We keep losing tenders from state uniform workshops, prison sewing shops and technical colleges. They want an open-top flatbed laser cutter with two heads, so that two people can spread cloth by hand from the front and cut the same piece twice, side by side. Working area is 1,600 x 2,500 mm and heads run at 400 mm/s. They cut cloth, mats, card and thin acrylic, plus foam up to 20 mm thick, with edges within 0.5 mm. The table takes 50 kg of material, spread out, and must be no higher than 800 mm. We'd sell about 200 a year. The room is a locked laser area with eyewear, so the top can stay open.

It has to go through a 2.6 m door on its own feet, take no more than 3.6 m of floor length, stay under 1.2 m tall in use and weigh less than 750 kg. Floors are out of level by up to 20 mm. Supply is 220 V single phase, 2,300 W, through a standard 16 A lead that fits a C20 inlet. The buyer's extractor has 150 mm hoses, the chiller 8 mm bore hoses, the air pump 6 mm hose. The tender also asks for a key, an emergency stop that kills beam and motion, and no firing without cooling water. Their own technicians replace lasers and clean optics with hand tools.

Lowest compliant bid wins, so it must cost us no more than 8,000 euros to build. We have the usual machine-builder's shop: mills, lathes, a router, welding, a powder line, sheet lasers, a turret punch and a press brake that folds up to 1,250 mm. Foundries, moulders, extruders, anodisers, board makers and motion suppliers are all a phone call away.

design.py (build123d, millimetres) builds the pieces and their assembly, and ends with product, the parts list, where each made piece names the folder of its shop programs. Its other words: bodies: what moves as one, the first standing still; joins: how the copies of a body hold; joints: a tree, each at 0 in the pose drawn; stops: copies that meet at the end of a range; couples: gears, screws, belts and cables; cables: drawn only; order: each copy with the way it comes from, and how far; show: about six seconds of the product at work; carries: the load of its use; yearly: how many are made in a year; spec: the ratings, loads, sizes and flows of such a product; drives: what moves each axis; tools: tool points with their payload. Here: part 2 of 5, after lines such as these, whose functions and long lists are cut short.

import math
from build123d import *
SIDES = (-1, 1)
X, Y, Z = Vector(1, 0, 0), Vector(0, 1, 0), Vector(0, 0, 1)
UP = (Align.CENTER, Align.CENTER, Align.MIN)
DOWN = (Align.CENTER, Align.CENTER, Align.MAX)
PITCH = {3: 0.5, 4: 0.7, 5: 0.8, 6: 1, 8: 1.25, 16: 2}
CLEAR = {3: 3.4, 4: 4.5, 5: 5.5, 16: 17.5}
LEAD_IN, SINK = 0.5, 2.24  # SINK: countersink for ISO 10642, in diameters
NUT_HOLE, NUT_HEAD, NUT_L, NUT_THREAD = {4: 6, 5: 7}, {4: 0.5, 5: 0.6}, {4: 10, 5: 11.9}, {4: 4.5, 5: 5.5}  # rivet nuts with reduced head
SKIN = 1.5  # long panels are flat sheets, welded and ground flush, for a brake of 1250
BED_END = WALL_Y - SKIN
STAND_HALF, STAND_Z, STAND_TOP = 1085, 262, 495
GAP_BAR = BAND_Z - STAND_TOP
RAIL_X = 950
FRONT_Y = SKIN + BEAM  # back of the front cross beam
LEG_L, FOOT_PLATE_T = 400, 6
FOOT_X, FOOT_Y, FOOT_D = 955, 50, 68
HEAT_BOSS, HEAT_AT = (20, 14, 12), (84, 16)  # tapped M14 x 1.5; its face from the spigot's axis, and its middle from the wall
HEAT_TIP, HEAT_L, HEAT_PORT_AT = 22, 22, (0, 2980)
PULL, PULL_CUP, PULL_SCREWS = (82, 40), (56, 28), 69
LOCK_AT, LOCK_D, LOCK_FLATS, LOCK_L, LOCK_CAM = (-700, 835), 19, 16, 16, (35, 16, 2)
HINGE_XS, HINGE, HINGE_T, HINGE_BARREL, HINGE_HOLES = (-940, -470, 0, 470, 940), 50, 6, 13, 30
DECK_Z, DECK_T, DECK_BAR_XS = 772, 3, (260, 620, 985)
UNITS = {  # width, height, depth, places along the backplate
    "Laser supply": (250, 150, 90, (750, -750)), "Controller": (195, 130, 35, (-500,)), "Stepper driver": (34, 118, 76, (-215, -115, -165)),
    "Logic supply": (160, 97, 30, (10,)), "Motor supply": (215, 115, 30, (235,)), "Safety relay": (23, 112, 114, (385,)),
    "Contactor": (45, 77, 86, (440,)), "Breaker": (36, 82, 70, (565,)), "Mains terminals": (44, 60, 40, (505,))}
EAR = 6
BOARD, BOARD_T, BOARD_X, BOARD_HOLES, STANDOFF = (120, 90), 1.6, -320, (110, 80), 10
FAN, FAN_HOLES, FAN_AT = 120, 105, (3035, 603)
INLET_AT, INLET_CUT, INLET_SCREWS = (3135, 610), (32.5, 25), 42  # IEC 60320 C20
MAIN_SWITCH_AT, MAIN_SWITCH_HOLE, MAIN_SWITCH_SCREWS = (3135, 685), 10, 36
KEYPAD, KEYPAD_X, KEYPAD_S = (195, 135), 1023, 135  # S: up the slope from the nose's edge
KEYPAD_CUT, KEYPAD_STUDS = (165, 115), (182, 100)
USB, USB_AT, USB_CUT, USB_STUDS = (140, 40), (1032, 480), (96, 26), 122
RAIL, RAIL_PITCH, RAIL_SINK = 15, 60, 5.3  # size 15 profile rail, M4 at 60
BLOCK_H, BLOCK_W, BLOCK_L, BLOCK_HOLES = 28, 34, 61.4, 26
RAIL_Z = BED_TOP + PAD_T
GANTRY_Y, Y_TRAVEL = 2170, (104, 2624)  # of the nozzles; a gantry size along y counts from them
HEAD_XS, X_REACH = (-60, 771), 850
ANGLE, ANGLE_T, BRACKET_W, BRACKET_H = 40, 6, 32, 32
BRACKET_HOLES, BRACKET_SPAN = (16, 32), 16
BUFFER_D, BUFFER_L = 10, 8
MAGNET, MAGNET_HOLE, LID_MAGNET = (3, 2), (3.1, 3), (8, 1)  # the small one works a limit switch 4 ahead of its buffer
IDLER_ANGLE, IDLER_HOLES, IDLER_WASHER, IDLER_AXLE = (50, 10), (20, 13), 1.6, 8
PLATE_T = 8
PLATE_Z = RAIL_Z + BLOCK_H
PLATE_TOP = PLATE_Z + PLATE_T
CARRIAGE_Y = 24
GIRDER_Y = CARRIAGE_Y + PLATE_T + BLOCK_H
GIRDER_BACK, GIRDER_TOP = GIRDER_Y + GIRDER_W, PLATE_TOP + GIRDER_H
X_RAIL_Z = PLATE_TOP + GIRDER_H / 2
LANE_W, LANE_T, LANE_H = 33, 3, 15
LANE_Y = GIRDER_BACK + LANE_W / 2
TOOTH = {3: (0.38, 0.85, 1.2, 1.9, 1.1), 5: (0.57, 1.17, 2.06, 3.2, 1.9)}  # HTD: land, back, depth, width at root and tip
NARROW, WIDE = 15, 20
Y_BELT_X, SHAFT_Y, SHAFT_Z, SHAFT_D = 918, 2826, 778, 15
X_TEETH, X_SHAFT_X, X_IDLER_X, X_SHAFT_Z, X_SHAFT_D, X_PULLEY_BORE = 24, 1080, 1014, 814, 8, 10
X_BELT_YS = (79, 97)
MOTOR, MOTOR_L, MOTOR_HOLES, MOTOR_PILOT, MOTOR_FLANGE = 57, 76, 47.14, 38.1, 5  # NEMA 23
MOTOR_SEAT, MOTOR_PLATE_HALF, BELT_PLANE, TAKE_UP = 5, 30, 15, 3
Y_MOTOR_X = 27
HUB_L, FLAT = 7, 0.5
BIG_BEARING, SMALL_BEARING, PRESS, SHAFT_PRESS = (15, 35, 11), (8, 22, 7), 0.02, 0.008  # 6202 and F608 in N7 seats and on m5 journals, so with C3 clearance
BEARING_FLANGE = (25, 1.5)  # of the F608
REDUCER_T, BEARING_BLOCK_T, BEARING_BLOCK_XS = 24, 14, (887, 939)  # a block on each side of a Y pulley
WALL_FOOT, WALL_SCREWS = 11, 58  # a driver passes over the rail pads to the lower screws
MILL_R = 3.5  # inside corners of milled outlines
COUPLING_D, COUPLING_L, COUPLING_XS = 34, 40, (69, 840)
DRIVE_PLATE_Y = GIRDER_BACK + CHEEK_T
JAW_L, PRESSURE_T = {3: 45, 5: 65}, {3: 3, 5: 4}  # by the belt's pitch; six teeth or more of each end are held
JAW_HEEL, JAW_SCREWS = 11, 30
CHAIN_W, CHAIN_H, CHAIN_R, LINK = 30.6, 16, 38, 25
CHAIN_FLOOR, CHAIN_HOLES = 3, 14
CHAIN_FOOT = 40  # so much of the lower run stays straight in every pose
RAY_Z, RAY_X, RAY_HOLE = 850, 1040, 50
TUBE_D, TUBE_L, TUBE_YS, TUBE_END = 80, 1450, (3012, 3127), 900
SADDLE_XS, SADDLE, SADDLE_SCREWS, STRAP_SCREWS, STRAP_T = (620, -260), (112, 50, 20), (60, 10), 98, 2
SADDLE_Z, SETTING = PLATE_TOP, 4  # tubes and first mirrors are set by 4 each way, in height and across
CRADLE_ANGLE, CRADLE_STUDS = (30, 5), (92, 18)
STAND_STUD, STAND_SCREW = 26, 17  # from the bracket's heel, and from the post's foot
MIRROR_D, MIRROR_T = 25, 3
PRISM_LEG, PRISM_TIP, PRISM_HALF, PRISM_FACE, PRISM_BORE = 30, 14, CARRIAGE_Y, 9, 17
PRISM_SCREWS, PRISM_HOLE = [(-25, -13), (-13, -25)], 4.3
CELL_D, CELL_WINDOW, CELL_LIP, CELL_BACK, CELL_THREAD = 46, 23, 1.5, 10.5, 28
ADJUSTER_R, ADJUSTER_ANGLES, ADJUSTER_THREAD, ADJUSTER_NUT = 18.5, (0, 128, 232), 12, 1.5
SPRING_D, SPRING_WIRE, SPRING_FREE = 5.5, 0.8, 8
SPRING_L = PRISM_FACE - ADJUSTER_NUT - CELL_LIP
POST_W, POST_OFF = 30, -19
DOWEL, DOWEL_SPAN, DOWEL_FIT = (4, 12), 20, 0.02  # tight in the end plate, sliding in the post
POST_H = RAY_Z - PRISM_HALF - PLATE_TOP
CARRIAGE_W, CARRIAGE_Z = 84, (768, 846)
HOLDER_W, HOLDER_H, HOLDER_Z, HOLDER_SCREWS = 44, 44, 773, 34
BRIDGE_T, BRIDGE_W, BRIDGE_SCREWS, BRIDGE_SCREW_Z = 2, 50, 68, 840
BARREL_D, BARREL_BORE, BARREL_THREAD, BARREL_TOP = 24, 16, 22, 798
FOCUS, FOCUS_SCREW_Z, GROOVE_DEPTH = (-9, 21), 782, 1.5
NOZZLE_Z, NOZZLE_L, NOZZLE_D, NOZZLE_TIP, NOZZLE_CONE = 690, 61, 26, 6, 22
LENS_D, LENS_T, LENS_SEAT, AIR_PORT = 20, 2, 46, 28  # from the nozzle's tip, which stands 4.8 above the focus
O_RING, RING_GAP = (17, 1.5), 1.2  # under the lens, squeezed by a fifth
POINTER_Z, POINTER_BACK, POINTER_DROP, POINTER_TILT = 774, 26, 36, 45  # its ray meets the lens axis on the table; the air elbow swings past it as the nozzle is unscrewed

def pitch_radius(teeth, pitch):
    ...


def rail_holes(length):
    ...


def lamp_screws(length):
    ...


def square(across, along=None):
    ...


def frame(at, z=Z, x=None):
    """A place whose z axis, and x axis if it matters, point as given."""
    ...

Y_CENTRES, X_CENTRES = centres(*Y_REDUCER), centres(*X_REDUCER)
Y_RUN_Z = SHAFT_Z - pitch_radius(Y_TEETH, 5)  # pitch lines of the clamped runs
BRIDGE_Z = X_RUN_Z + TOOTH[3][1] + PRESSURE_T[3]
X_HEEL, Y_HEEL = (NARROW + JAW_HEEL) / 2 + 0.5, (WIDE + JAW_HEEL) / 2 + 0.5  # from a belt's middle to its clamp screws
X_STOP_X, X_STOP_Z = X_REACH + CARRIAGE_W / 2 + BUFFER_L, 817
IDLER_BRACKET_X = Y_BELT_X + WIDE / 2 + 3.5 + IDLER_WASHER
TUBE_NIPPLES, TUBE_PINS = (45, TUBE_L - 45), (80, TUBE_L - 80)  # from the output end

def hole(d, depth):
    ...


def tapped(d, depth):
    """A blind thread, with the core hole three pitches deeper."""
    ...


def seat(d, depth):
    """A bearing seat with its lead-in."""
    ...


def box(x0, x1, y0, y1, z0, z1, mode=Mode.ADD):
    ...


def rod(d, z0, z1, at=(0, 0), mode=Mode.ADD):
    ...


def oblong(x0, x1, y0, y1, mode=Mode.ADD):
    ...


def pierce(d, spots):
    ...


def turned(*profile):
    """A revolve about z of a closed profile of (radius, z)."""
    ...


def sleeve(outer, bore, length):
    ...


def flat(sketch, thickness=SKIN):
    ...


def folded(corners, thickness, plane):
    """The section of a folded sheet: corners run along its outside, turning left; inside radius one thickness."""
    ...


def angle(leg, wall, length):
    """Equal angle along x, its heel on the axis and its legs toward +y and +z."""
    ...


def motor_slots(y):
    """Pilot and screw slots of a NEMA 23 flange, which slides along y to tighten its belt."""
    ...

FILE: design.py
def wall_block_outline():
    """A nose round the cross shaft and a foot on the rear wall, which lies toward +x."""
    wall, nose, ear = BED_END - SHAFT_Y, 21, WALL_SCREWS / 2 + 8
    return [(wall - WALL_FOOT, nose), (-nose, nose), (-nose, -nose), (wall - WALL_FOOT, -nose), (wall - WALL_FOOT, -ear), (wall, -ear)], wall, ear


def wall_screw_holes(thickness):
    with Locations(*[frame((BED_END - SHAFT_Y, s * WALL_SCREWS / 2, thickness / 2), X) for s in SIDES]):
        hole(CLEAR[5], WALL_FOOT)


def make_bearing_block():
    corners, wall, ear = wall_block_outline()
    with BuildPart() as block:
        with BuildSketch() as outline:
            Polygon(*corners, (wall, ear), (wall - WALL_FOOT, ear), align=None)
            fillet(outline.vertices().group_by(Axis.X)[0], 14)
            fillet(outline.vertices().group_by(Axis.X)[-2].filter_by_position(Axis.Y, 1 - ear, ear - 1), MILL_R)
        extrude(amount=BEARING_BLOCK_T)
        Hole(BIG_BEARING[1] / 2 - 2.5)
        with Locations((0, 0, BEARING_BLOCK_T)):
            seat(BIG_BEARING[1] - PRESS, BIG_BEARING[2])
        wall_screw_holes(BEARING_BLOCK_T)
    return block.part


def make_reducer_plate():
    """Carries the Y motor, on a thin seat, above the middle of the cross shaft."""
    corners, wall, ear = wall_block_outline()
    top, w = Y_CENTRES + 33, MOTOR_PLATE_HALF
    with BuildPart() as plate:
        with BuildSketch() as outline:
            Polygon(*corners, (wall, top), (-w, top), (-w, ear), (wall - WALL_FOOT, ear), align=None)
            fillet(outline.vertices().filter_by_position(Axis.X, -w, 0), 5)
            fillet(outline.vertices().group_by(Axis.X)[-2].filter_by_position(Axis.Y, 1 - ear, ear), MILL_R)
            motor_slots(Y_CENTRES)
        extrude(amount=REDUCER_T)
        box(-w, wall - WALL_FOOT, ear - 2 * MILL_R, top, MOTOR_SEAT, REDUCER_T, Mode.SUBTRACT)
        Hole(BIG_BEARING[1] / 2 - 2.5)
        with Locations((0, 0, REDUCER_T)):
            seat(BIG_BEARING[1] - PRESS, 2 * BIG_BEARING[2])
        wall_screw_holes(REDUCER_T)
    return plate.part


def shaft(d, start, end, flats, journals=()):
    """Along z, with journals for its bearings, and flats toward +x for set screws."""
    with BuildPart() as piece:
        rod(d, start, end)
        chamfer(piece.edges().filter_by(GeomType.CIRCLE), LEAD_IN)
        for span in journals:
            rod(d + SHAFT_PRESS, *span)
        for span in flats:
            box(d / 2 - FLAT, d, -d, d, *span, Mode.SUBTRACT)
    return piece.part


REDUCER_X = Y_MOTOR_X - MOTOR_SEAT
CENTRE_STUB, CENTRE_FLATS = (-COUPLING_XS[0] + 1, COUPLING_XS[0] - 1), [(-6, 5)]
CENTRE_JOURNAL = (REDUCER_X + REDUCER_T - 2 * BIG_BEARING[2], REDUCER_X + REDUCER_T)
END_JOURNALS = [(x - BEARING_BLOCK_T / 2, x + BEARING_BLOCK_T / 2) for x in BEARING_BLOCK_XS]
END_STUB, END_FLATS = (COUPLING_XS[1] + 1, END_JOURNALS[1][1] + 1), [(897, 908)]
JACK_BODY = (GIRDER_Y + BEARING_FLANGE[1], GIRDER_BACK - BEARING_FLANGE[1])  # between the bearings
JACK_JOURNALS = [(JACK_BODY[0] - SMALL_BEARING[2], JACK_BODY[0]), (JACK_BODY[1], JACK_BODY[1] + SMALL_BEARING[2])]
JACK_SHAFT = (JACK_JOURNALS[0][0] - 1, DRIVE_PLATE_Y + BELT_PLANE + 19)
JACK_FLATS, JACK_BODY_FLATS = [(149, 160)], [(63, 74), (102, 113)]


def make_centre_stub():
    return shaft(SHAFT_D, *CENTRE_STUB, CENTRE_FLATS, [CENTRE_JOURNAL])


def make_end_stub():
    return shaft(SHAFT_D, *END_STUB, END_FLATS, END_JOURNALS)


def make_jack_shaft():
    with BuildPart() as piece:
        add(shaft(X_SHAFT_D, *JACK_SHAFT, JACK_FLATS, JACK_JOURNALS))
        rod(X_PULLEY_BORE, *JACK_BODY)
        for span in JACK_BODY_FLATS:
            box(X_PULLEY_BORE / 2 - FLAT, X_PULLEY_BORE, -X_PULLEY_BORE, X_PULLEY_BORE, *span, Mode.SUBTRACT)
    return piece.part


def make_cross_shaft():
    with BuildPart() as piece:
        with Locations((0, 0, COUPLING_XS[0] + 1)):
            Cylinder(SHAFT_D / 2, COUPLING_XS[1] - COUPLING_XS[0] - 2, align=UP)
    return piece.part


def make_stop_bracket():
    """Holds a buffer and a limit switch, which face -y."""
    with BuildPart() as bracket:
        add(angle(ANGLE, ANGLE_T, BRACKET_W))
        with Locations(*[(s * BRACKET_SPAN / 2, u, ANGLE_T) for s in SIDES for u in BRACKET_HOLES]):
            hole(CLEAR[4], ANGLE_T)
        for s, d in zip(SIDES, (4, 8)):
            with Locations(frame((s * BRACKET_SPAN / 2, 0, BRACKET_H), -Y)):
                hole(d, ANGLE_T)
    return bracket.part


def make_idler_bracket():
    """A screw from behind pushes the idler's axle along the slot, to tighten a Y belt; tapped from both edges, for either side."""
    leg, wall = IDLER_ANGLE
    with BuildPart() as bracket:
        add(angle(leg, wall, BRACKET_W))
        with Locations(*[(s * IDLER_HOLES[0] / 2, RAIL_X - IDLER_BRACKET_X + v, wall) for s in SIDES for v in (0, IDLER_HOLES[1])]):
            hole(CLEAR[5], wall)
        with BuildSketch(Plane.XZ):
            with Locations((0, SHAFT_Z - RAIL_Z)):
                SlotCenterToCenter(2 * TAKE_UP, IDLER_AXLE + 0.2)
        extrude(amount=-wall, mode=Mode.SUBTRACT)
        with Locations(frame((BRACKET_W / 2, wall / 2, SHAFT_Z - RAIL_Z), X)):
            hole(5, BRACKET_W)
    return bracket.part


def jaw_grooves(pitch):
    count = int(JAW_L[pitch] / 2 / pitch)
    return [k * pitch for k in range(-count, count + 1)]


def jaw(pitch, width, thickness, screw):
    """Toothed half of a belt clamp: the belt runs along x with its back on z = 0, beside the heel."""
    land, back, depth, root, _ = TOOTH[pitch]
    half, edge = JAW_L[pitch] / 2, width / 2 + 0.5
    with BuildPart() as piece:
        box(-half, half, -edge - JAW_HEEL, edge, -thickness, 0)
        box(-half, half, -edge, edge, -back - land, 0, Mode.SUBTRACT)
        with BuildSketch():
            with Locations(*[(x, 0) for x in jaw_grooves(pitch)]):
                SlotCenterToCenter(2 * edge, root + 0.1, rotation=90)
        extrude(amount=-back - land - depth - 0.1, mode=Mode.SUBTRACT)
        with Locations(*[(s * JAW_SCREWS / 2, -edge - JAW_HEEL / 2) for s in SIDES]):
            Hole(screw / 2)
    return piece.part


X_JAW_T, Y_JAW_T = 7.5, PLATE_Z - Y_RUN_Z + TOOTH[5][1]


def make_x_jaw():
    return jaw(3, NARROW, X_JAW_T, 4)


def make_y_jaw():
    return jaw(5, WIDE, Y_JAW_T, CLEAR[4])


def pressure_plate(pitch, width, screw):
    half, edge = JAW_L[pitch] / 2, width / 2 + 0.5
    with BuildSketch() as outline:
        oblong(-half, half, -edge - JAW_HEEL, edge)
        fillet(outline.vertices(), 2)
        pierce(screw, [(s * JAW_SCREWS / 2, -edge - JAW_HEEL / 2) for s in SIDES])
    return flat(outline, PRESSURE_T[pitch])


def make_x_pressure_plate():
    return pressure_plate(3, NARROW, CLEAR[4])


def make_y_pressure_plate():
    return pressure_plate(5, WIDE, 4)


# ---- Heads and optics ----

CARRIAGE_BUFFER = frame((CARRIAGE_W / 2, POINTER_Z + 6, PLATE_T / 2), X)
CARRIAGE_MAGNETS = [frame((s * CARRIAGE_W / 2, X_STOP_Z - s * BRACKET_SPAN / 2, PLATE_T / 2), X * s) for s in SIDES]


def make_carriage():
    """Sketched as seen from the front, with the machine's heights."""
    with BuildPart() as plate:
        with BuildSketch() as outline:
            oblong(-CARRIAGE_W / 2, CARRIAGE_W / 2, *CARRIAGE_Z)
            fillet(outline.vertices(), 3)
            pierce(4, [(s * u, RAY_Z + v) for s in SIDES for u, v in PRISM_SCREWS])
            pierce(4, [(s * w / 2, z) for s in SIDES for w, z in ((HOLDER_SCREWS, X_RAIL_Z), (BRIDGE_SCREWS, BRIDGE_SCREW_Z))] + [(0, POINTER_Z)])
        extrude(amount=PLATE_T)
        with Locations(*[(u, X_RAIL_Z + v, PLATE_T) for u, v in square(BLOCK_HOLES)]):
            CounterBoreHole(CLEAR[4] / 2, 4, 4.4)
        with Locations(CARRIAGE_BUFFER):
            tapped(4, 7)
        with Locations(*CARRIAGE_MAGNETS):
            hole(*MAGNET_HOLE)
    return plate.part


def make_barrel_holder():
    with BuildPart() as holder:
        Box(HOLDER_W, 2 * CARRIAGE_Y, HOLDER_H, align=UP)
        chamfer(holder.edges().filter_by(Axis.Z).group_by(Axis.Y)[0], 1)
        with Locations(frame((0, 0, HOLDER_H)), frame((0, 0, 0), -Z)):
            seat(BARREL_D, HOLDER_H)
        with Locations(*[frame((s * HOLDER_SCREWS / 2, -CARRIAGE_Y, X_RAIL_Z - HOLDER_Z), -Y) for s in SIDES]):
            hole(CLEAR[4], 2 * CARRIAGE_Y)
        with Locations(frame((0, -CARRIAGE_Y, FOCUS_SCREW_Z - HOLDER_Z), -Y)):
            hole(4, CARRIAGE_Y)
    return holder.part


BRIDGE_Y = (CARRIAGE_Y + PLATE_T, GIRDER_BACK + LANE_W)
BRIDGE_NECK = 50
BRIDGE_JAW_HOLES = [(t * JAW_SCREWS / 2, y + s * X_HEEL) for s, y in zip(SIDES, X_BELT_YS) for t in SIDES]


def make_bridge():
    """Reaches over the beam from a carriage to its belt clamp and its chain."""
    with BuildPart() as bridge:
        extrude(folded([(BRIDGE_Y[0], CARRIAGE_Z[1]), (BRIDGE_Y[0], BRIDGE_Z), (BRIDGE_Y[1], BRIDGE_Z)], BRIDGE_T, Plane.YZ), amount=CARRIAGE_W / 2, both=True)
        for s in SIDES:
            box(s * BRIDGE_W / 2, s * CARRIAGE_W, BRIDGE_NECK, BRIDGE_Y[1], BRIDGE_Z, CARRIAGE_Z[1], Mode.SUBTRACT)
        with Locations(*[frame((s * BRIDGE_SCREWS / 2, BRIDGE_Y[0], BRIDGE_SCREW_Z), -Y) for s in SIDES]):
            hole(CLEAR[4], BRIDGE_T)
        with Locations(*[(x, y, BRIDGE_Z + BRIDGE_T) for x, y in BRIDGE_JAW_HOLES + [(0, LANE_Y + s * CHAIN_HOLES / 2) for s in SIDES]]):
            hole(CLEAR[4], BRIDGE_T)
    return bridge.part


MIRROR_FRAME = frame((0, 0, 0), (1, 1, 0), Z)  # in a mirror block: z points out through the mirror's back
ADJUSTERS = [Rot(0, 0, a) * Pos(ADJUSTER_R, 0, 0) for a in ADJUSTER_ANGLES]


def make_mirror_block():
    """The beam turns at the origin, between the bores toward -x and -y."""
    far = -PRISM_FACE * math.sqrt(2) - PRISM_TIP
    with BuildPart() as block:
        with BuildSketch():
            Polygon((-PRISM_LEG, -PRISM_LEG), (PRISM_TIP, -PRISM_LEG), (PRISM_TIP, far), (far, PRISM_TIP), (-PRISM_LEG, PRISM_TIP), align=None)
            pierce(PRISM_HOLE, PRISM_SCREWS)
        extrude(amount=PRISM_HALF, both=True)
        with Locations(frame((-PRISM_LEG, 0, 0), -X), frame((0, -PRISM_LEG, 0), -Y)):
            hole(PRISM_BORE, PRISM_LEG)
        with Locations(*[MIRROR_FRAME * at * Pos(0, 0, -PRISM_FACE) for at in ADJUSTERS]):
            tapped(3, ADJUSTER_THREAD)
    return block.part


CELL_SEAT = 2
CELL_PROFILE = [(CELL_WINDOW / 2, -CELL_LIP), (CELL_D / 2, -CELL_LIP), (CELL_D / 2, CELL_BACK), (CELL_THREAD / 2, CELL_BACK), (CELL_THREAD / 2, CELL_SEAT + 1.6),
                (CELL_THREAD / 2 - 0.5, CELL_SEAT + 1.6), (CELL_THREAD / 2 - 0.5, CELL_SEAT), (MIRROR_D / 2 + 0.1, CELL_SEAT), (MIRROR_D / 2 + 0.1, 0), (CELL_WINDOW / 2, 0)]


def make_mirror_cell():
    """The mirror's face lies on z = 0; thread M28 x 1."""
    with BuildPart() as cell:
        add(turned(*CELL_PROFILE))
        with Locations(*ADJUSTERS):
            Hole(CLEAR[3] / 2)
    return cell.part


CAP_NOSE, CAP_TOP, CAP_PINS = 5, 12, 16


def make_mirror_cap():
    r = CELL_THREAD / 2
    with BuildPart() as cap:
        add(turned((0, MIRROR_T), (r - 2, MIRROR_T), (r - 2, CAP_NOSE), (r - 0.7, CAP_NOSE), (r, CAP_NOSE + 0.7), (r, CAP_TOP), (0, CAP_TOP)))
        with Locations(*[(s * CAP_PINS / 2, 0, CAP_TOP) for s in SIDES]):  # for a pin spanner
            hole(3, 4)
    return cap.part


def make_mirror_spring():
    return sleeve(SPRING_D, SPRING_D - 2 * SPRING_WIRE, SPRING_L)


def make_mirror_post():
    """On the gantry it stands on two dowels; behind a tube it is screwed to a slotted bracket. The top takes a mirror block either way round."""
    with BuildPart() as post:
        Box(POST_W, POST_W, POST_H, align=UP)
        with Locations(*[(x, y, POST_H) for x, y in square(PRISM_SCREWS[0][1] - PRISM_SCREWS[0][0])]):
            tapped(4, 9)
        with Locations(frame((0, 0, 0), -Z)):
            tapped(5, 10)
        with Locations(*[frame((0, s * DOWEL_SPAN / 2, 0), -Z) for s in SIDES]):
            hole(DOWEL[0] + DOWEL_FIT, DOWEL[1] / 2 + 2)
        with Locations(*[frame((-POST_W / 2, s * BRACKET_SPAN / 2, STAND_SCREW), -X) for s in SIDES]):
            tapped(5, 12)
    return post.part


def slotted_angle(leg, wall, length, foot, turn, upright):
    """Its foot slides on the deck's studs, and what it holds is set in height in the upright's slots."""
    with BuildPart() as bracket:
        add(angle(leg, wall, length))
        for plane, (span, out), rotation in ((Plane.XY, foot, turn), (Plane.XZ.offset(-wall), upright, 90)):
            with BuildSketch(plane):
                with Locations(*[(s * span / 2, out) for s in SIDES]):
                    SlotCenterToCenter(2 * SETTING, CLEAR[5], rotation=rotation)
            extrude(amount=wall, mode=Mode.SUBTRACT)
    return bracket.part


def make_stand_bracket():
    return slotted_angle(ANGLE, ANGLE_T, BRACKET_W, (BRACKET_SPAN, STAND_STUD), 90, (BRACKET_SPAN, PLATE_TOP + STAND_SCREW - DECK_Z))


def make_cradle_bracket():
    return slotted_angle(*CRADLE_ANGLE, SADDLE[0], CRADLE_STUDS, 0, (SADDLE_SCREWS[0], SADDLE_Z + SADDLE_SCREWS[1] - DECK_Z))


BARREL_END = LENS_SEAT + LENS_T  # presses the lens onto its O-ring
BARREL_FIT = BARREL_D - 0.05
BARREL_L = BARREL_TOP - NOZZLE_Z
BARREL_PROFILE = [(10, BARREL_END), (10, BARREL_END + 2.25), (BARREL_THREAD / 2, BARREL_END + 3.25), (BARREL_THREAD / 2, NOZZLE_L - 2), (10.2, NOZZLE_L - 2), (10.2, NOZZLE_L),
                  (BARREL_FIT / 2, NOZZLE_L), (BARREL_FIT / 2, BARREL_L - LEAD_IN), (BARREL_FIT / 2 - LEAD_IN, BARREL_L)]
GROOVE_Z, GROOVE_W = FOCUS_SCREW_Z - NOZZLE_Z - sum(FOCUS) / 2, 4.1


def make_lens_barrel():
    """Heights count from the nozzle's tip; thread M22 x 1. The thumb screw runs in the groove, whose ends stop the travel."""
    with BuildPart() as barrel:
        add(turned((BARREL_BORE / 2, BARREL_END), *BARREL_PROFILE, (BARREL_BORE / 2, BARREL_L)))
        with BuildSketch(Plane.XZ.offset(BARREL_D / 2 - GROOVE_DEPTH)):
            with Locations((0, GROOVE_Z)):
                SlotCenterToCenter(FOCUS[1] - FOCUS[0] - 0.1, GROOVE_W, rotation=90)
        extrude(amount=GROOVE_DEPTH, mode=Mode.SUBTRACT)
    return barrel.part


NOZZLE_OUTSIDE = [(NOZZLE_TIP / 2, 0), (NOZZLE_D / 2, NOZZLE_CONE), (NOZZLE_D / 2, NOZZLE_L)]
NOZZLE_BORES = [(BARREL_THREAD - 1, LENS_SEAT + LENS_T), (LENS_D + 0.2, LENS_SEAT - RING_GAP), (BARREL_BORE, 22), (10, 10), (6, 3)]  # diameter, floor; they clear a beam that fills the barrel
NOZZLE_THREAD_END, ORIFICE = LENS_SEAT + LENS_T + 1.6, 3


def make_nozzle():
    """The air port is drilled with the nozzle screwed home on its own barrel, so that the elbow points sideways."""
    with BuildPart() as nozzle:
        add(turned((0, 0), *NOZZLE_OUTSIDE, (0, NOZZLE_L)))
        with Locations((0, 0, NOZZLE_L)):
            for d, floor in [(BARREL_THREAD, NOZZLE_THREAD_END), *NOZZLE_BORES, (ORIFICE, 0)]:
                hole(d, NOZZLE_L - floor)
        with Locations(frame((NOZZLE_D / 2, 0, AIR_PORT), X)):
            hole(5, NOZZLE_D / 2)
    return nozzle.part


VEE_APEX = RAY_Z - SADDLE_Z - TUBE_D / 2 * math.sqrt(2)
SADDLE_FLOOR, SADDLE_THROAT = 14, 16


def make_tube_saddle():
    """A jack screw in its floor sets the tube's height; two screws then clamp it to its bracket."""
    w, h, t = SADDLE
    with BuildPart() as saddle:
        with BuildSketch() as outline:
            Polygon((0, 0), (w / 2, 0), (w / 2, h), (h - VEE_APEX, h), (SADDLE_THROAT, VEE_APEX + SADDLE_THROAT), (SADDLE_THROAT, SADDLE_FLOOR), (0, SADDLE_FLOOR), align=None)
            mirror(about=Plane.YZ)
            fillet(outline.vertices().group_by(Axis.Y)[1], MILL_R)
            pierce(CLEAR[5], [(s * SADDLE_SCREWS[0] / 2, SADDLE_SCREWS[1]) for s in SIDES])
        extrude(amount=t / 2, both=True)
        with Locations(frame((0, SADDLE_FLOOR, 0), Y)):
            hole(6, SADDLE_FLOOR)
        with Locations(*[frame((s * STRAP_SCREWS / 2, h, 0), Y) for s in SIDES]):
            tapped(4, 12)
    return saddle.part


# ---- Bought parts, to their catalogue sizes ----

CAP_HEAD = {3: (5.5, 2.5), 4: (7, 3), 5: (8.5, 4), 6: (10, 5), 8: (13, 6)}  # diameter, key
HEX_HEAD = {5: (8, 3.5), 6: (10, 4)}  # across flats, height


def hexagon(flats, z0, z1, mode=Mode.ADD):
    extrude(Face(Wire.make_polygon([Vector(flats / math.sqrt(3), 0, z0).rotate(Axis.Z, 60 * k) for k in range(6)])), amount=z1 - z0, dir=Z, mode=mode)


def screw(size):
    """An ISO socket screw by its name, such as ISO4762 M4x12."""
    norm, thread = size.split(" M")
    d, length = map(int, thread.split("x"))
    r = d / 2
    head, key, top = {"ISO4762": ([(r, 0), (CAP_HEAD[d][0] / 2, 0), (CAP_HEAD[d][0] / 2, d)], CAP_HEAD[d][1], d),
                      "ISO7380": ([(r, 0), (0.95 * d, 0), (0.95 * d, 0.1 * d), (0.75 * d, 0.38 * d), (0.4 * d, 0.55 * d)], 0.625 * d, 0.55 * d),
                      "ISO10642": ([(r, r - SINK * r), (SINK * r, 0)], 0.625 * d, 0), "ISO4026": ([(r, 0)], r, 0)}[norm]
    with BuildPart() as piece:
        add(turned((0, -length), (r - 0.4, -length), (r, 0.4 - length), *head, (0, top)))
        hexagon(key, top - 0.4 * d, top, Mode.SUBTRACT)
    return piece.part


def hex_screw(d, length):
    with BuildPart() as piece:
        add(turned((0, -length), (d / 2 - 0.4, -length), (d / 2, 0.4 - length), (d / 2, 0), (0, 0)))
        hexagon(HEX_HEAD[d][0], 0, HEX_HEAD[d][1])
    return piece.part


def square_nut(d, flats, height):
    with BuildPart() as piece:
        Box(flats, flats, height, align=UP)
        Hole(d / 2)
    return piece.part


def nut(d, flats, height):
    with BuildPart() as piece:
        hexagon(flats, 0, height)
        Hole(d / 2)
    return piece.part


def flange_nut(d, flats, height, flange):
    with BuildPart() as piece:
        hexagon(flats, 0, height)
        add(turned((0, 0), (flange / 2, 0), (flange / 2, 1), (flats / 2 - 0.1, 1 + 0.22 * (flange - flats)), (0, 1 + 0.22 * (flange - flats))))
        Hole(d / 2)
    return piece.part


def rivet_nut(d):
    """As sold, before its neck folds to a collar behind the wall, and without its knurl"""
    body, neck, start = NUT_HOLE[d] / 2 - 0.05, (d + PITCH[d]) / 2, NUT_THREAD[d] - NUT_L[d]
    return turned((d / 2, -NUT_L[d]), (body - 0.4, -NUT_L[d]), (body, 0.4 - NUT_L[d]), (body, 0), (body + 0.5, 0), (body + 0.5, NUT_HEAD[d]), (neck, NUT_HEAD[d]), (neck, start), (d / 2, start))


def disc(d, thickness):
    return turned((0, 0), (d / 2, 0), (d / 2, thickness), (0, thickness))


def thumb_screw(d, length, head, height):
    return turned((0, -length), (d / 2, -length), (d / 2, 0), (head / 2 - 0.5, 0), (head / 2, 0.5), (head / 2, height - 0.5), (head / 2 - 0.5, height), (0, height))


FOOT_STUD = (36, 120)


def make_foot():
    r = FOOT_D / 2
    with BuildPart() as foot:
        with BuildSketch(Plane.XZ):
            with BuildLine():
                Polyline((13, 22), (13, 28), (8, 28), (8, FOOT_STUD[1]), (0, FOOT_STUD[1]), (0, 0), (r - 1, 0), (r, 1), (r, 8))
                RadiusArc((r, 8), (13, 22), -26)
            make_face()
        revolve(axis=Axis.Z)
    return foot.part


def rail_section(play):
    w, waist = RAIL / 2 + play, RAIL / 2 - 2 + play
    half = [(w, 0), (w, 6.75), (waist, 8.7), (waist, 10.2), (w, 12), (w, RAIL + play)]
    return Face(Wire.make_polygon([(0, y, z) for y, z in half + [(-y, z) for y, z in half[::-1]]]))


def rail(length):
    with BuildPart() as piece:
        extrude(rail_section(0), amount=length / 2, both=True)
        with Locations(*[(x, 0, RAIL) for x in rail_holes(length)]):
            CounterBoreHole(CLEAR[4] / 2, 3.75, RAIL_SINK)
    return piece.part


def make_rail_block():
    with BuildPart() as block:
        box(-19.7, 19.7, -BLOCK_W / 2, BLOCK_W / 2, 4.3, BLOCK_H)
        box(-BLOCK_L / 2, BLOCK_L / 2, 0.5 - BLOCK_W / 2, BLOCK_W / 2 - 0.5, 4.3, BLOCK_H - 1.2)  # end caps with wipers
        extrude(rail_section(0.01), amount=BLOCK_L, both=True, mode=Mode.SUBTRACT)
        with Locations(*[(x, y, BLOCK_H) for x, y in square(BLOCK_HOLES)]):
            hole(4, 5)
    return block.part


MOTOR_LEAD, MOTOR_FLAT = 68, (6, 21)  # behind the flange's face, and ahead of it to the shaft's end


def make_motor():
    with BuildPart() as motor:
        Box(MOTOR, MOTOR, MOTOR_L, align=DOWN)
        fillet(motor.edges().filter_by(Axis.Z), 4)
        with Locations(*[(x, y, -MOTOR_FLANGE) for x, y in square(MOTOR_HOLES + 2)]):
            Box(12, 12, MOTOR_L, align=DOWN, mode=Mode.SUBTRACT)
        rod(MOTOR_PILOT, 0, 1.6)
        box(-6, 6, MOTOR / 2, MOTOR / 2 + 4, -MOTOR_LEAD - 5, -MOTOR_LEAD + 5)  # lead outlet
        with Locations(*square(MOTOR_HOLES)):
            hole(5.2, MOTOR_FLANGE)
        rod(X_SHAFT_D + 0.1, 4 - MOTOR_L, 2, mode=Mode.SUBTRACT)
        rod(30.2, 19.9 - MOTOR_L, -11.9, mode=Mode.SUBTRACT)
    return motor.part


def make_motor_rotor():
    with BuildPart() as rotor:
        add(shaft(X_SHAFT_D, 4.1 - MOTOR_L, MOTOR_FLAT[1], [MOTOR_FLAT]))
        box(-X_SHAFT_D, X_SHAFT_D, X_SHAFT_D / 2 - FLAT, X_SHAFT_D, *MOTOR_FLAT, Mode.SUBTRACT)
        rod(30, 20 - MOTOR_L, -12)
    return rotor.part


def toothed_wheel(teeth, pitch, width):
    """The rim of a flanged pulley, about the belt's middle plane, with a groove on +x."""
    land, _, depth, root, tip = TOOTH[pitch]
    r, half = pitch_radius(teeth, pitch) - land, width / 2 + pitch / 4 - 0.25
    groove = [Vector(r, -root / 2 - 0.1).normalized() * r, Vector(r - depth - 0.1, -tip / 2 - 0.05), Vector(r - depth - 0.1, tip / 2 + 0.05), Vector(r, root / 2 + 0.1).normalized() * r]
    with BuildPart() as wheel:
        with BuildSketch():
            Polygon(*[corner.rotate(Axis.Z, 360 * k / teeth) for k in range(teeth) for corner in groove], align=None)
        extrude(amount=half, both=True)
        for s in SIDES:
            rod(2 * r + 5.4, s * half, s * pulley_half(pitch, width))
    return wheel.part


def pulley_half(pitch, width):
    return width / 2 + pitch / 2


def hub(bore):
    return bore + 12 if bore > 8 else 18


def pulley(teeth, pitch, width, bore):
    half = pulley_half(pitch, width)
    with BuildPart() as piece:
        add(toothed_wheel(teeth, pitch, width))
        rod(hub(bore), half, half + HUB_L)
        Hole(bore / 2)
        with Locations(frame((hub(bore) / 2, 0, half + HUB_L / 2), X)):
            hole(4, hub(bore) / 2)
    return piece.part


def pinion(teeth):
    """Without a hub: its two set screws lie under the teeth, on the flats of the motor's shaft."""
    with BuildPart() as piece:
        add(toothed_wheel(teeth, 3, NARROW))
        Hole(X_SHAFT_D / 2)
        with Locations(*[frame(way * pitch_radius(teeth, 3), way) for way in (X, Y)]):
            hole(4, pitch_radius(teeth, 3))
    return piece.part


def idler(teeth, pitch, width, bore):
    half = pulley_half(pitch, width)
    with BuildPart() as piece:
        add(toothed_wheel(teeth, pitch, width))
        Hole(bore / 2 + 2.05)
        rod(bore + 8.1, 2 - half, half - 2, mode=Mode.SUBTRACT)
    return piece.part


def idler_race(pitch, width, bore):
    """The inner race of an idler's two bearings."""
    half, r = pulley_half(pitch, width), bore / 2
    return turned((r, -half - 1), (r + 2, -half - 1), (r + 2, 2.05 - half), (r + 4, 2.05 - half), (r + 4, half - 2.05), (r + 2, half - 2.05), (r + 2, half + 1), (r, half + 1))


def belt_runs(first, second, pitch, span):
    r1, r2 = pitch_radius(first, pitch), pitch_radius(second, pitch)
    lean = math.asin((r1 - r2) / span)
    return r1, r2, lean, span * math.cos(lean)


def pinion_phase(first, second, span, pitch=3):
    """The angle of a groove of the second pulley, when the first has one on +x."""
    r1, r2, lean, run = belt_runs(first, second, pitch, span)
    return math.degrees(math.pi / 2 - lean + (run - r1 * (math.pi / 2 - lean)) % pitch / r2)


def belt(first, second, pitch, width, span):
    """A toothed belt round a pulley at the origin and one at x = span."""
    land, back, depth, root, tip = TOOTH[pitch]
    r1, r2, lean, run = belt_runs(first, second, pitch, span)
    top, wrap = math.pi / 2 - lean, r2 * (math.pi - 2 * lean)
    length = 2 * run + wrap + r1 * (math.pi + 2 * lean)

    def point(s, out):
        s %= length
        if s < run + wrap:
            centre, r, turn, on = (0, r1, top, s) if s < run else (span, r2, top - (s - run) / r2, 0)
        else:
            s -= run + wrap
            centre, r, turn, on = (span, r2, -top, s) if s < run else (0, r1, -top - (s - run) / r1, 0)
        return centre + (r + out) * math.cos(turn) + on * math.sin(turn), (r + out) * math.sin(turn) - on * math.cos(turn)

    flanks = [(-root / 2, -land), (-tip / 2, -land - depth), (tip / 2, -land - depth), (root / 2, -land)]
    teeth = [point(r1 * top + k * pitch + u, out) for k in range(round(length / pitch)) for u, out in flanks]
    a, b, c, d = (point(s, back) for s in (0, run, run + wrap, 2 * run + wrap))
    outside = Wire([Edge.make_line(a, b), Edge.make_three_point_arc(b, (span + r2 + back, 0), c), Edge.make_line(c, d), Edge.make_three_point_arc(d, (-r1 - back, 0), a)])
    with BuildPart() as piece:
        extrude(Face(outside, [Wire.make_polygon(teeth)]).translate(Z * (-width / 2)), amount=width, dir=Z, clean=False)
    return piece.part


COUPLING_SLIT = 1.5
COUPLING_SCREWS = [frame((5, 11.5, s * COUPLING_L / 4), X) for s in SIDES]  # their seats


def make_coupling():
    """Slit along one side and half across, so that each half clamps its own shaft."""
    with BuildPart() as coupling:
        Cylinder(COUPLING_D / 2, COUPLING_L)
        chamfer(coupling.edges().filter_by(GeomType.CIRCLE), 1)
        Hole(SHAFT_D / 2)
        box(-COUPLING_SLIT / 2, COUPLING_SLIT / 2, 0, COUPLING_D, -COUPLING_L, COUPLING_L, Mode.SUBTRACT)
        box(-COUPLING_D, COUPLING_D, 0, COUPLING_D, -COUPLING_SLIT / 2, COUPLING_SLIT / 2, Mode.SUBTRACT)
        with Locations(*COUPLING_SCREWS):
            rod(9, 0, COUPLING_D, mode=Mode.SUBTRACT)
            hole(CLEAR[5], 5)
            hole(5, COUPLING_D)
    return coupling.part


def inner_ring(bore, outer, width):
    return sleeve(bore + 0.32 * (outer - bore), bore, width)


def outer_ring(bore, outer, width):
    return sleeve(outer, bore + 0.32 * (outer - bore) + 0.06, width)


def flanged_ring(bore, outer, width):
    """The flange lies on z = 0."""
    with BuildPart() as ring:
        add(outer_ring(bore, outer, width))
        add(sleeve(BEARING_FLANGE[0], outer - 1, BEARING_FLANGE[1]))
    return ring.part


def make_buffer():
    return turned((0, -ANGLE_T), (2, -ANGLE_T), (2, 0), (BUFFER_D / 2, 0), (BUFFER_D / 2, BUFFER_L), (0, BUFFER_L))


SWITCH_Z = (-27, BUFFER_L - 5)  # safe behind a buffer that is half squashed


def make_limit_switch():
    return turned((0, SWITCH_Z[0]), (4, SWITCH_Z[0]), (4, SWITCH_Z[1]), (0, SWITCH_Z[1]))


def make_chain_bend():
    """The links of a cable chain that stand in its bend, and the start of its lower run."""
    inner, outer, links = CHAIN_R - CHAIN_H / 2, CHAIN_R + CHAIN_H / 2, 5
    with BuildPart() as chain:
        with BuildSketch(Plane.XZ):
            Circle(outer)
            Circle(inner, mode=Mode.SUBTRACT)
            oblong(0, outer, -outer, outer, Mode.SUBTRACT)
            oblong(0, CHAIN_FOOT, -outer, -inner)
            with PolarLocations(outer, links - 1, 90 + 180 / links, 180 - 180 / links):  # the joints open on the outside
                Polygon((-6, 0), (1, -2), (1, 2), align=None, mode=Mode.SUBTRACT)
            with PolarLocations(CHAIN_R - 1, links - 1, 90 + 180 / links, 180 - 180 / links):
                Circle(1, mode=Mode.SUBTRACT)
        extrude(amount=CHAIN_W / 2, both=True)
        box(-outer, CHAIN_FOOT, 3 - CHAIN_W / 2, CHAIN_W / 2 - 3, -outer, outer, Mode.SUBTRACT)
        bars = [Rot(0, -180 * (k + 0.5) / links, 0) * Pos(0, 0, r) for k in range(links) for r in (inner + 1.3, outer - 1.5)]
        with Locations(*bars, *[Pos(LINK * (k + 0.4), 0, -r) for k in range(2) for r in (inner + 1, outer - 1)]):
            Box(9, CHAIN_W - 6, 2)
    return chain.part


def make_chain_end():
    with BuildPart() as end:
        Box(LINK, CHAIN_W, CHAIN_H, align=UP)
        box(-LINK, LINK, 3 - CHAIN_W / 2, CHAIN_W / 2 - 3, CHAIN_FLOOR, CHAIN_H, Mode.SUBTRACT)
        with Locations(*[(0, s * CHAIN_HOLES / 2) for s in SIDES]):
            Hole(CLEAR[4] / 2)
    return end.part


def make_mirror():
    return disc(MIRROR_D, MIRROR_T)


def make_lens():
    with BuildPart() as lens:
        with BuildSketch(Plane.XZ):
            with BuildLine():
                Polyline((0, LENS_T + 0.5), (0, 0), (LENS_D / 2, 0), (LENS_D / 2, LENS_T), (8, LENS_T))
                RadiusArc((8, LENS_T), (0, LENS_T + 0.5), -64.25)
            make_face()
        revolve(axis=Axis.Z)
    return lens.part


def make_lens_ring():
    with BuildPart() as ring:
        Torus(sum(O_RING) / 2, O_RING[1] / 2)
    return ring.part


ELBOW = (17, 20)  # out from the port, up to the hose

def make_air_elbow():
    with BuildPart() as elbow:
        rod(5, -4, 0)
        hexagon(8, 0, 5)
        rod(8, 5, ELBOW[0])
        with Locations(frame((-5, 0, ELBOW[0]), X)):
            rod(11, 0, ELBOW[1] + 5)
            rod(6, 2, ELBOW[1] + 5, mode=Mode.SUBTRACT)
        rod(2.5, -4, ELBOW[0], mode=Mode.SUBTRACT)
    return elbow.part


POINTER_DIODE, POINTER_L = Pos(0, POINTER_BACK, -POINTER_DROP) * Rot(-POINTER_TILT, 0, 0), 28


def make_pointer():
    """Red diode on its cranked tab, aimed at the focus; the origin is its screw hole."""
    with BuildPart() as pointer:
        box(-7, 7, 0, 2, -10, 6)
        box(-7, 7, 0, POINTER_BACK, -10, -8)
        box(-7, 7, POINTER_BACK - 1, POINTER_BACK + 1, 4 - POINTER_DROP, -8)
        with Locations(POINTER_DIODE):
            Cylinder(5, POINTER_L)
        with Locations(frame((0, 2, 0), Y)):
            hole(CLEAR[4], 2)
    return pointer.part


NECK_D, NECK_L, NIPPLE_R = 44, 110, 36


def make_laser_tube():
    """Along z from the output mirror: gas jacket, water jacket and bore; water outlet and both electrodes toward +x, the inlet toward -x."""
    r, neck = TUBE_D / 2, NECK_D / 2
    with BuildPart() as glass:
        add(turned((0, 0), (13, 0), (13, 25), (neck, 35), (neck, NECK_L - 20), (r, NECK_L), (r, TUBE_L - NECK_L), (neck, TUBE_L - NECK_L + 20), (neck, TUBE_L - 35), (13, TUBE_L - 25), (13, TUBE_L), (0, TUBE_L)))
        add(turned((14, NECK_L + 2), (r - 2, NECK_L + 2), (r - 2, TUBE_L - NECK_L - 2), (14, TUBE_L - NECK_L - 2)), mode=Mode.SUBTRACT)
        add(turned((6.5, 40), (12, 40), (12, TUBE_L - 40), (6.5, TUBE_L - 40)), mode=Mode.SUBTRACT)
        rod(9, 4, TUBE_L - 4, mode=Mode.SUBTRACT)
        for u, s in zip(TUBE_NIPPLES, (1, -1)):
            with Locations(frame((0, 0, u), X * s)):
                rod(9, neck - 2, NIPPLE_R)
                rod(6, 10, NIPPLE_R, mode=Mode.SUBTRACT)
        with Locations(*[frame((0, 0, u), X) for u in TUBE_PINS]):
            rod(3, neck - 2, NIPPLE_R)
    return glass.part


BOOT_D, BOOT_TOP = 20, 57  # from the tube's axis


def make_anode_boot():
    """Sits on the tube's neck, and is filled with silicone round the pin and the end of its lead."""
    with BuildPart() as boot:
        rod(BOOT_D, 0, BOOT_TOP)
        rod(3.1, 0, NIPPLE_R, mode=Mode.SUBTRACT)
        rod(5, NIPPLE_R, BOOT_TOP, mode=Mode.SUBTRACT)
        Cylinder(NECK_D / 2, 2 * BOOT_D, rotation=(0, 90, 0), mode=Mode.SUBTRACT)
    return boot.part


def make_tube_strap():
    w, h, t = SADDLE
    r, axis = TUBE_D / 2, RAY_Z - SADDLE_Z
    with BuildPart() as strap:
        with BuildSketch():
            oblong(-w / 2, w / 2, h, h + STRAP_T)
            for radius, mode in ((r + STRAP_T, Mode.ADD), (r, Mode.SUBTRACT)):
                with Locations((0, axis - r - 0.4)):  # stretched over the glass
                    SlotCenterToCenter(2 * r, 2 * radius, rotation=90, mode=mode)
            oblong(-w, w, -w, h, Mode.SUBTRACT)
        extrude(amount=t / 2, both=True)
        with Locations(*[frame((s * STRAP_SCREWS / 2, h + STRAP_T, 0), Y) for s in SIDES]):
            hole(CLEAR[4], STRAP_T)
    return strap.part


def hinge_leaf(side):
    """About the pin, along x: the fixed leaf has the longer barrel and the pin."""
    w, r = HINGE / 2, HINGE_BARREL / 2
    barrel = (-w, 6) if side < 0 else (6.2, w)
    with BuildPart() as leaf:
        box(-w, w, side * (r + 0.3), side * w, -r, HINGE_T - r)
        fillet(leaf.edges().filter_by(Axis.Z).group_by(Axis.Y)[0 if side < 0 else -1], 3)
        box(*barrel, side * 1, side * (r + 1), -r, HINGE_T - r)
        with Locations(frame((0, 0, 0), X)):
            rod(HINGE_BARREL, *barrel)
            if side < 0:
                rod(6, 0, w - 2)
                rod(8, w - 2, w - 0.5)
            else:
                rod(6.05, 0, w, mode=Mode.SUBTRACT)
                rod(8.1, w - 2.1, w, mode=Mode.SUBTRACT)
        with Locations(*[(s * HINGE_HOLES / 2, side * HINGE_HOLES / 2, HINGE_T - r) for s in SIDES]):
            CounterSinkHole(5.3 / 2, SINK * 5 / 2, counter_sink_angle=90)
    return leaf.part


LOCK_HEAD, CAM_Z = 2.5, -LOCK_L - 0.2


def make_lock_barrel():
    with BuildPart() as barrel:
        rod(LOCK_D, -LOCK_L, 0)
        Box(LOCK_D, LOCK_FLATS, 2 * LOCK_L, mode=Mode.INTERSECT)
        add(turned((0, 0), (11.5, 0), (11.5, LOCK_HEAD - 1), (10.5, LOCK_HEAD), (0, LOCK_HEAD)))
        Hole(6.55)
    return barrel.part


def make_lock_plug():
    with BuildPart() as plug:
        rod(13, CAM_Z, LOCK_HEAD)
        box(-1.1, 1.1, -3.9, 3.9, -7, LOCK_HEAD, Mode.SUBTRACT)  # keyway
        rod(4, CAM_Z, CAM_Z + 8, mode=Mode.SUBTRACT)
    return plug.part


def make_lock_cam():
    length, width, thickness = LOCK_CAM
    with BuildSketch() as outline:
        Circle(width / 2)
        oblong(0, length, -width / 2, width / 2)
        fillet(outline.vertices().group_by(Axis.X)[-1], 3)
        pierce(CLEAR[4], [(0, 0)])
    return flat(outline, thickness)


def pull():
    with BuildPart() as piece:
        Box(*PULL, 2, align=UP)
        fillet(piece.edges().filter_by(Axis.Z), 3)
        Box(*PULL_CUP, 16, align=DOWN)
        w, h = PULL_CUP[0] / 2 - 1.5, PULL_CUP[1] / 2 - 1.5
        box(-w, w, -h, h, -14.5, 0, Mode.SUBTRACT)
        box(-w, w, -h, h - 7, 0, 2, Mode.SUBTRACT)  # leaves a lip for the fingers
        with Locations(*[(s * PULL_SCREWS / 2, 0) for s in SIDES]):
            Hole(CLEAR[4] / 2)
    return piece.part


def strip_light(length):
    with BuildPart() as lamp:
        box(-length / 2 - 16, length / 2 + 16, -11, 11, -2, 0)
        box(-length / 2, length / 2, -11, 11, -20, 0)
        with Locations(frame((0, 0, -20), X)):
            Cylinder(12, length)
        with Locations(*[(x, 0) for x in lamp_screws(length)]):
            hole(CLEAR[4], 2)
    return lamp.part


STUD_L, BEZEL_T, DISPLAY, DISPLAY_AT = 10, 7, (104, 70), (-32, 18)
KEYS = [(-80 + 16 * k, z) for k in range(7) for z in (-32, -50)] + [(42 + 17 * k, z) for k in range(3) for z in (46, 30, 14)] + [(59, -12), (59, -48), (41, -30), (77, -30), (59, -30)]


def panel_unit(size, cut, studs, thickness, depth):
    Box(*size, thickness, align=UP)
    Box(cut[0] - 2, cut[1] - 2, depth, align=DOWN)
    for at in studs:
        rod(4, -STUD_L, 0, at)


def make_keypad():
    with BuildPart() as keypad:
        panel_unit(KEYPAD, KEYPAD_CUT, square(*KEYPAD_STUDS), BEZEL_T, 22)
        fillet(keypad.edges().filter_by(Axis.Z).filter_by_position(Axis.Z, 0, BEZEL_T), 6)
        with Locations((*DISPLAY_AT, BEZEL_T)):
            Box(*DISPLAY, 2, align=DOWN, mode=Mode.SUBTRACT)
        with Locations(*[(*at, BEZEL_T) for at in KEYS]):
            Box(12, 11, 1.2, align=UP)
    return keypad.part


def make_keypad_display():
    with BuildPart() as display:
        with Locations((*DISPLAY_AT, BEZEL_T)):
            Box(*DISPLAY, 2, align=DOWN)
    return display.part


def make_usb_panel():
    with BuildPart() as panel:
        panel_unit(USB, USB_CUT, [(s * USB_STUDS / 2, 0) for s in SIDES], 4, 20)
        with Locations(*[(x, 0, 4) for x in (-32, 0, 32)]):  # USB stick, USB lead, network
            Box(14, 12, 12, align=DOWN, mode=Mode.SUBTRACT)
    return panel.part


SWITCH_BODY = 42


def make_stop_button():
    return turned((0, -SWITCH_BODY), (10, -SWITCH_BODY), (10, -16), (11, -16), (11, 0), (15, 0), (15, 10), (11, 11), (11, 15), (20, 16), (20, 22), (14, 26), (0, 27))


def make_reset_button():
    return turned((0, -SWITCH_BODY), (10, -SWITCH_BODY), (10, -16), (11, -16), (11, 0), (15, 0), (15, 7), (12, 8), (11, 8), (11, 7), (0, 7))


def make_buzzer():
    return turned((0, -SWITCH_BODY), (10, -SWITCH_BODY), (10, -16), (11, -16), (11, 0), (15, 0), (15, 10), (14, 11), (3, 11), (3, 9), (0, 9))


def make_heat_switch():
    """Its hexagon sits on the boss, and its tip stands in the exhaust."""
    with BuildPart() as switch:
        add(turned((0, -HEAT_TIP), (5, -HEAT_TIP), (5, -HEAT_BOSS[2]), (7, -HEAT_BOSS[2]), (7, 0), (8, 0), (8, HEAT_L), (0, HEAT_L)))
        hexagon(17, 0, 7)
    return switch.part


def make_key_switch():
    with BuildPart() as switch:
        add(turned((0, -SWITCH_BODY), (10, -SWITCH_BODY), (10, -16), (11, -16), (11, 0), (15, 0), (15, 12), (12, 16), (0, 16)))
        box(-4, 4, -1, 1, 16, 20)
        box(-12, 12, -1.5, 1.5, 20, 36)  # its key
    return switch.part


TERMINAL_PITCH, TERMINAL_H = 13, 6


def terminal_spots(name):
    """Where a unit's screw terminals lie: along the foot of a wide one, up the face of a narrow one."""
    w, h, _, _ = UNITS[name]
    if w > 100:
        return [(12 + k * TERMINAL_PITCH - w / 2, 12 - h / 2) for k in range(int((w - 20) // TERMINAL_PITCH))]
    return [(0, 8 + k * TERMINAL_PITCH - h / 2) for k in range(int((h - 12) // TERMINAL_PITCH) + 1)]


def unit(name):
    """A cased electrical unit."""
    w, h, depth, _ = UNITS[name]
    with BuildPart() as case:
        Box(w, h, depth, align=UP)
        Box(min(w, 40), h + 4 * EAR, 2, align=UP)
        with Locations(*[(0, s * (h / 2 + EAR)) for s in SIDES]):
            Hole(CLEAR[4] / 2)
        with Locations(*[(*at, depth) for at in terminal_spots(name)]):
            Box(11, 11, TERMINAL_H, align=UP)
        if "supply" in name:
            with Locations((0, 12, depth)):
                with GridLocations(14, 0, int(w / 14) - 2, 1):
                    Box(5, h - 50, 1, align=DOWN, mode=Mode.SUBTRACT)
    return case.part


FAN_T = 25


def make_fan():
    with BuildPart() as fan:
        Box(FAN, FAN, FAN_T, align=UP)
        fillet(fan.edges().filter_by(Axis.Z), 6)
        Hole(FAN / 2 - 2)
        with Locations(*square(FAN_HOLES)):
            Hole(CLEAR[4] / 2)
        rod(42, 0, FAN_T - 3)
        Box(FAN - 2, 5, 3, align=UP)
        Box(5, FAN - 2, 3, align=UP)
        with Locations(*[Rot(0, 0, 360 * k / 7) * Pos(37, 0, 13) * Rot(35, 0, 0) for k in range(7)]):
            Box(35, 22, 1.2)
    return fan.part


FITTING_THREAD = 14


def fitting(bore, outside, inside):
    """Through a wall on an M16 x 1.5 thread; outside and inside: (radius, z) of what follows on each side."""
    with BuildPart() as piece:
        add(turned((bore / 2, inside[-1][1]), *inside[::-1], (8, -FITTING_THREAD), (8, 0), (8, 5), *outside, (bore / 2, outside[-1][1])))
        hexagon(22, 0, 5)
        Hole(bore / 2)
    return piece.part


TAIL, FLOW_TAIL = 36, 70


def make_hose_union():
    return fitting(6, [(4.5, 5), (4.5, 27)], [(4.5, -FITTING_THREAD), (4.5, -TAIL)])


def make_flow_switch():
    return fitting(6, [(4.5, 5), (4.5, 27)], [(7, -FITTING_THREAD), (7, -50), (4.5, -50), (4.5, -FLOW_TAIL)])


def make_air_union():
    return fitting(6, [(6.5, 5), (6.5, 16)], [(6.5, -FITTING_THREAD), (6.5, -24)])


INLET_T, INLET_BACK = 3, 28
INLET_PINS = [(-6.5, -4), (6.5, -4), (0, 4)]  # live, neutral, earth


def make_mains_inlet():
    with BuildPart() as inlet:
        with BuildSketch():
            RectangleRounded(53, 34, 3)
        extrude(amount=INLET_T)
        with BuildSketch():
            RectangleRounded(INLET_CUT[0] - 0.4, INLET_CUT[1] - 0.4, 2.3)
        extrude(amount=8 - INLET_BACK)
        with BuildSketch(Plane.XY.offset(INLET_T)):
            RectangleRounded(29, 21, 3)
        extrude(amount=-20, mode=Mode.SUBTRACT)
        for x, y in INLET_PINS:  # each runs on as a tab
            box(x - 2.5, x + 2.5, y - 1, y + 1, -INLET_BACK, 0)
        with Locations(*[(s * INLET_SCREWS / 2, 0, INLET_T) for s in SIDES]):
            CounterSinkHole(CLEAR[3] / 2, SINK * 3 / 2, counter_sink_angle=90)
    return inlet.part


MAIN_SWITCH_DEPTH, MAIN_PLATE_T = 30, 5


def make_main_switch():
    """The contact block, behind the wall."""
    with BuildPart() as block:
        Box(43, 43, MAIN_SWITCH_DEPTH, align=DOWN)
        fillet(block.edges().filter_by(Axis.Z), 2)
        with Locations(*square(MAIN_SWITCH_SCREWS)):
            hole(4, 12)
    return block.part


def make_main_knob():
    """With its front plate and its shaft."""
    with BuildPart() as knob:
        Box(48, 48, MAIN_PLATE_T, align=UP)
        fillet(knob.edges().filter_by(Axis.Z), 3)
        with Locations(*square(MAIN_SWITCH_SCREWS)):
            Hole(CLEAR[4] / 2)
        rod(6, -SKIN, 0)
        rod(29, MAIN_PLATE_T, MAIN_PLATE_T + 3)
        box(-4, 4, -17, 17, MAIN_PLATE_T + 3, MAIN_PLATE_T + 20)
    return knob.part


def make_gland():
    with BuildPart() as gland:
        add(turned((0, -8), (6, -8), (6, 5.5), (8.3, 5.5), (8.3, 17), (6, 22), (0, 22)))
        hexagon(15, 0, 3.5)
        Hole(3.25)
    return gland.part


def bush(length, d):
    """Lines a round or oblong cable hole; its flange lies on z = 0."""
    with BuildPart() as piece:
        for grow, z0, z1, mode in ((4, 0, 1.5, Mode.ADD), (0, -5, 0, Mode.ADD), (-3, -5, 1.5, Mode.SUBTRACT)):
            with BuildSketch(Plane.XY.offset(z0)):
                SlotOverall(length + grow, d + grow) if length > d else Circle((d + grow) / 2)
            extrude(amount=z1 - z0, mode=mode)
    return piece.part


def tube_cap(size, wall):
    with BuildPart() as cap:
        with BuildSketch():
            RectangleRounded(size, size, 2 * wall)
        extrude(amount=2)
        with BuildSketch():
            RectangleRounded(size - 2 * wall, size - 2 * wall, wall + 0.5)
            Rectangle(size - 2 * wall - 4, size - 2 * wall - 4, mode=Mode.SUBTRACT)
        extrude(amount=-12)
    return cap.part


def make_standoff():
    with BuildPart() as standoff:
        hexagon(5.5, 0, STANDOFF)
        rod(3, -6, 0)
        rod(3, STANDOFF - 7, STANDOFF, mode=Mode.SUBTRACT)
    return standoff.part


def make_interface_board():
    with BuildSketch() as outline:
        Rectangle(*BOARD)
        pierce(3.2, square(*BOARD_HOLES))
    return flat(outline, BOARD_T)


WASHER_T, TAG_T, TAG_L = 0.5, 1, 16


def make_earth_tag():
    with BuildSketch() as outline:
        Circle(4.5)
        oblong(0, TAG_L, -2.5, 2.5)
        Circle(2.15, mode=Mode.SUBTRACT)
    return flat(outline, TAG_T)


# ---- Where the copies stand. Of a pair, the left one comes first ----

def lengthwise(x, z, y=0):
    """For a piece whose x runs front to back."""
    return frame((x, y, z), Z, Y)


def across(y):
    """For a sheet drawn as seen from the front, with its back face at y."""
    return frame((0, y, 0), -Y, X)


def flank(side, x, y=0, thickness=SKIN):
    """For a sheet drawn as seen from the right, with its outer face at x."""
    return frame((x - thickness if side > 0 else -x, y, 0), X, Y)


def either(side, x, y, z, thickness):
    """For a flat piece that is turned over to serve the left side."""
    return Pos(x, y, z) if side > 0 else Pos(-x, y, z + thickness) * Rot(0, 180, 0)


def on(frames, *locals_):
    return [at * local for at in frames for local in locals_]


def spots(points, z=0):
    return [Pos(x, y, z) for x, y in points]


FLIP = Rot(180, 0, 0)
GANTRY = Pos(0, GANTRY_Y, 0)
HEADS = [Pos(x, GANTRY_Y, 0) for x in HEAD_XS]
LEG_ENDS = [(s, y, e) for y, e in ((LEG_L / 2, 1), (BED_END - LEG_L / 2, -1)) for s in SIDES]
FEET = [Pos(s * FOOT_X, y - e * (LEG_L / 2 - FOOT_Y), 0) for s, y, e in LEG_ENDS]
FRONT_GAP_BAR = Pos(0, FRONT_Y - GAP_BAR / 2 - 10, STAND_TOP + GAP_BAR / 2)
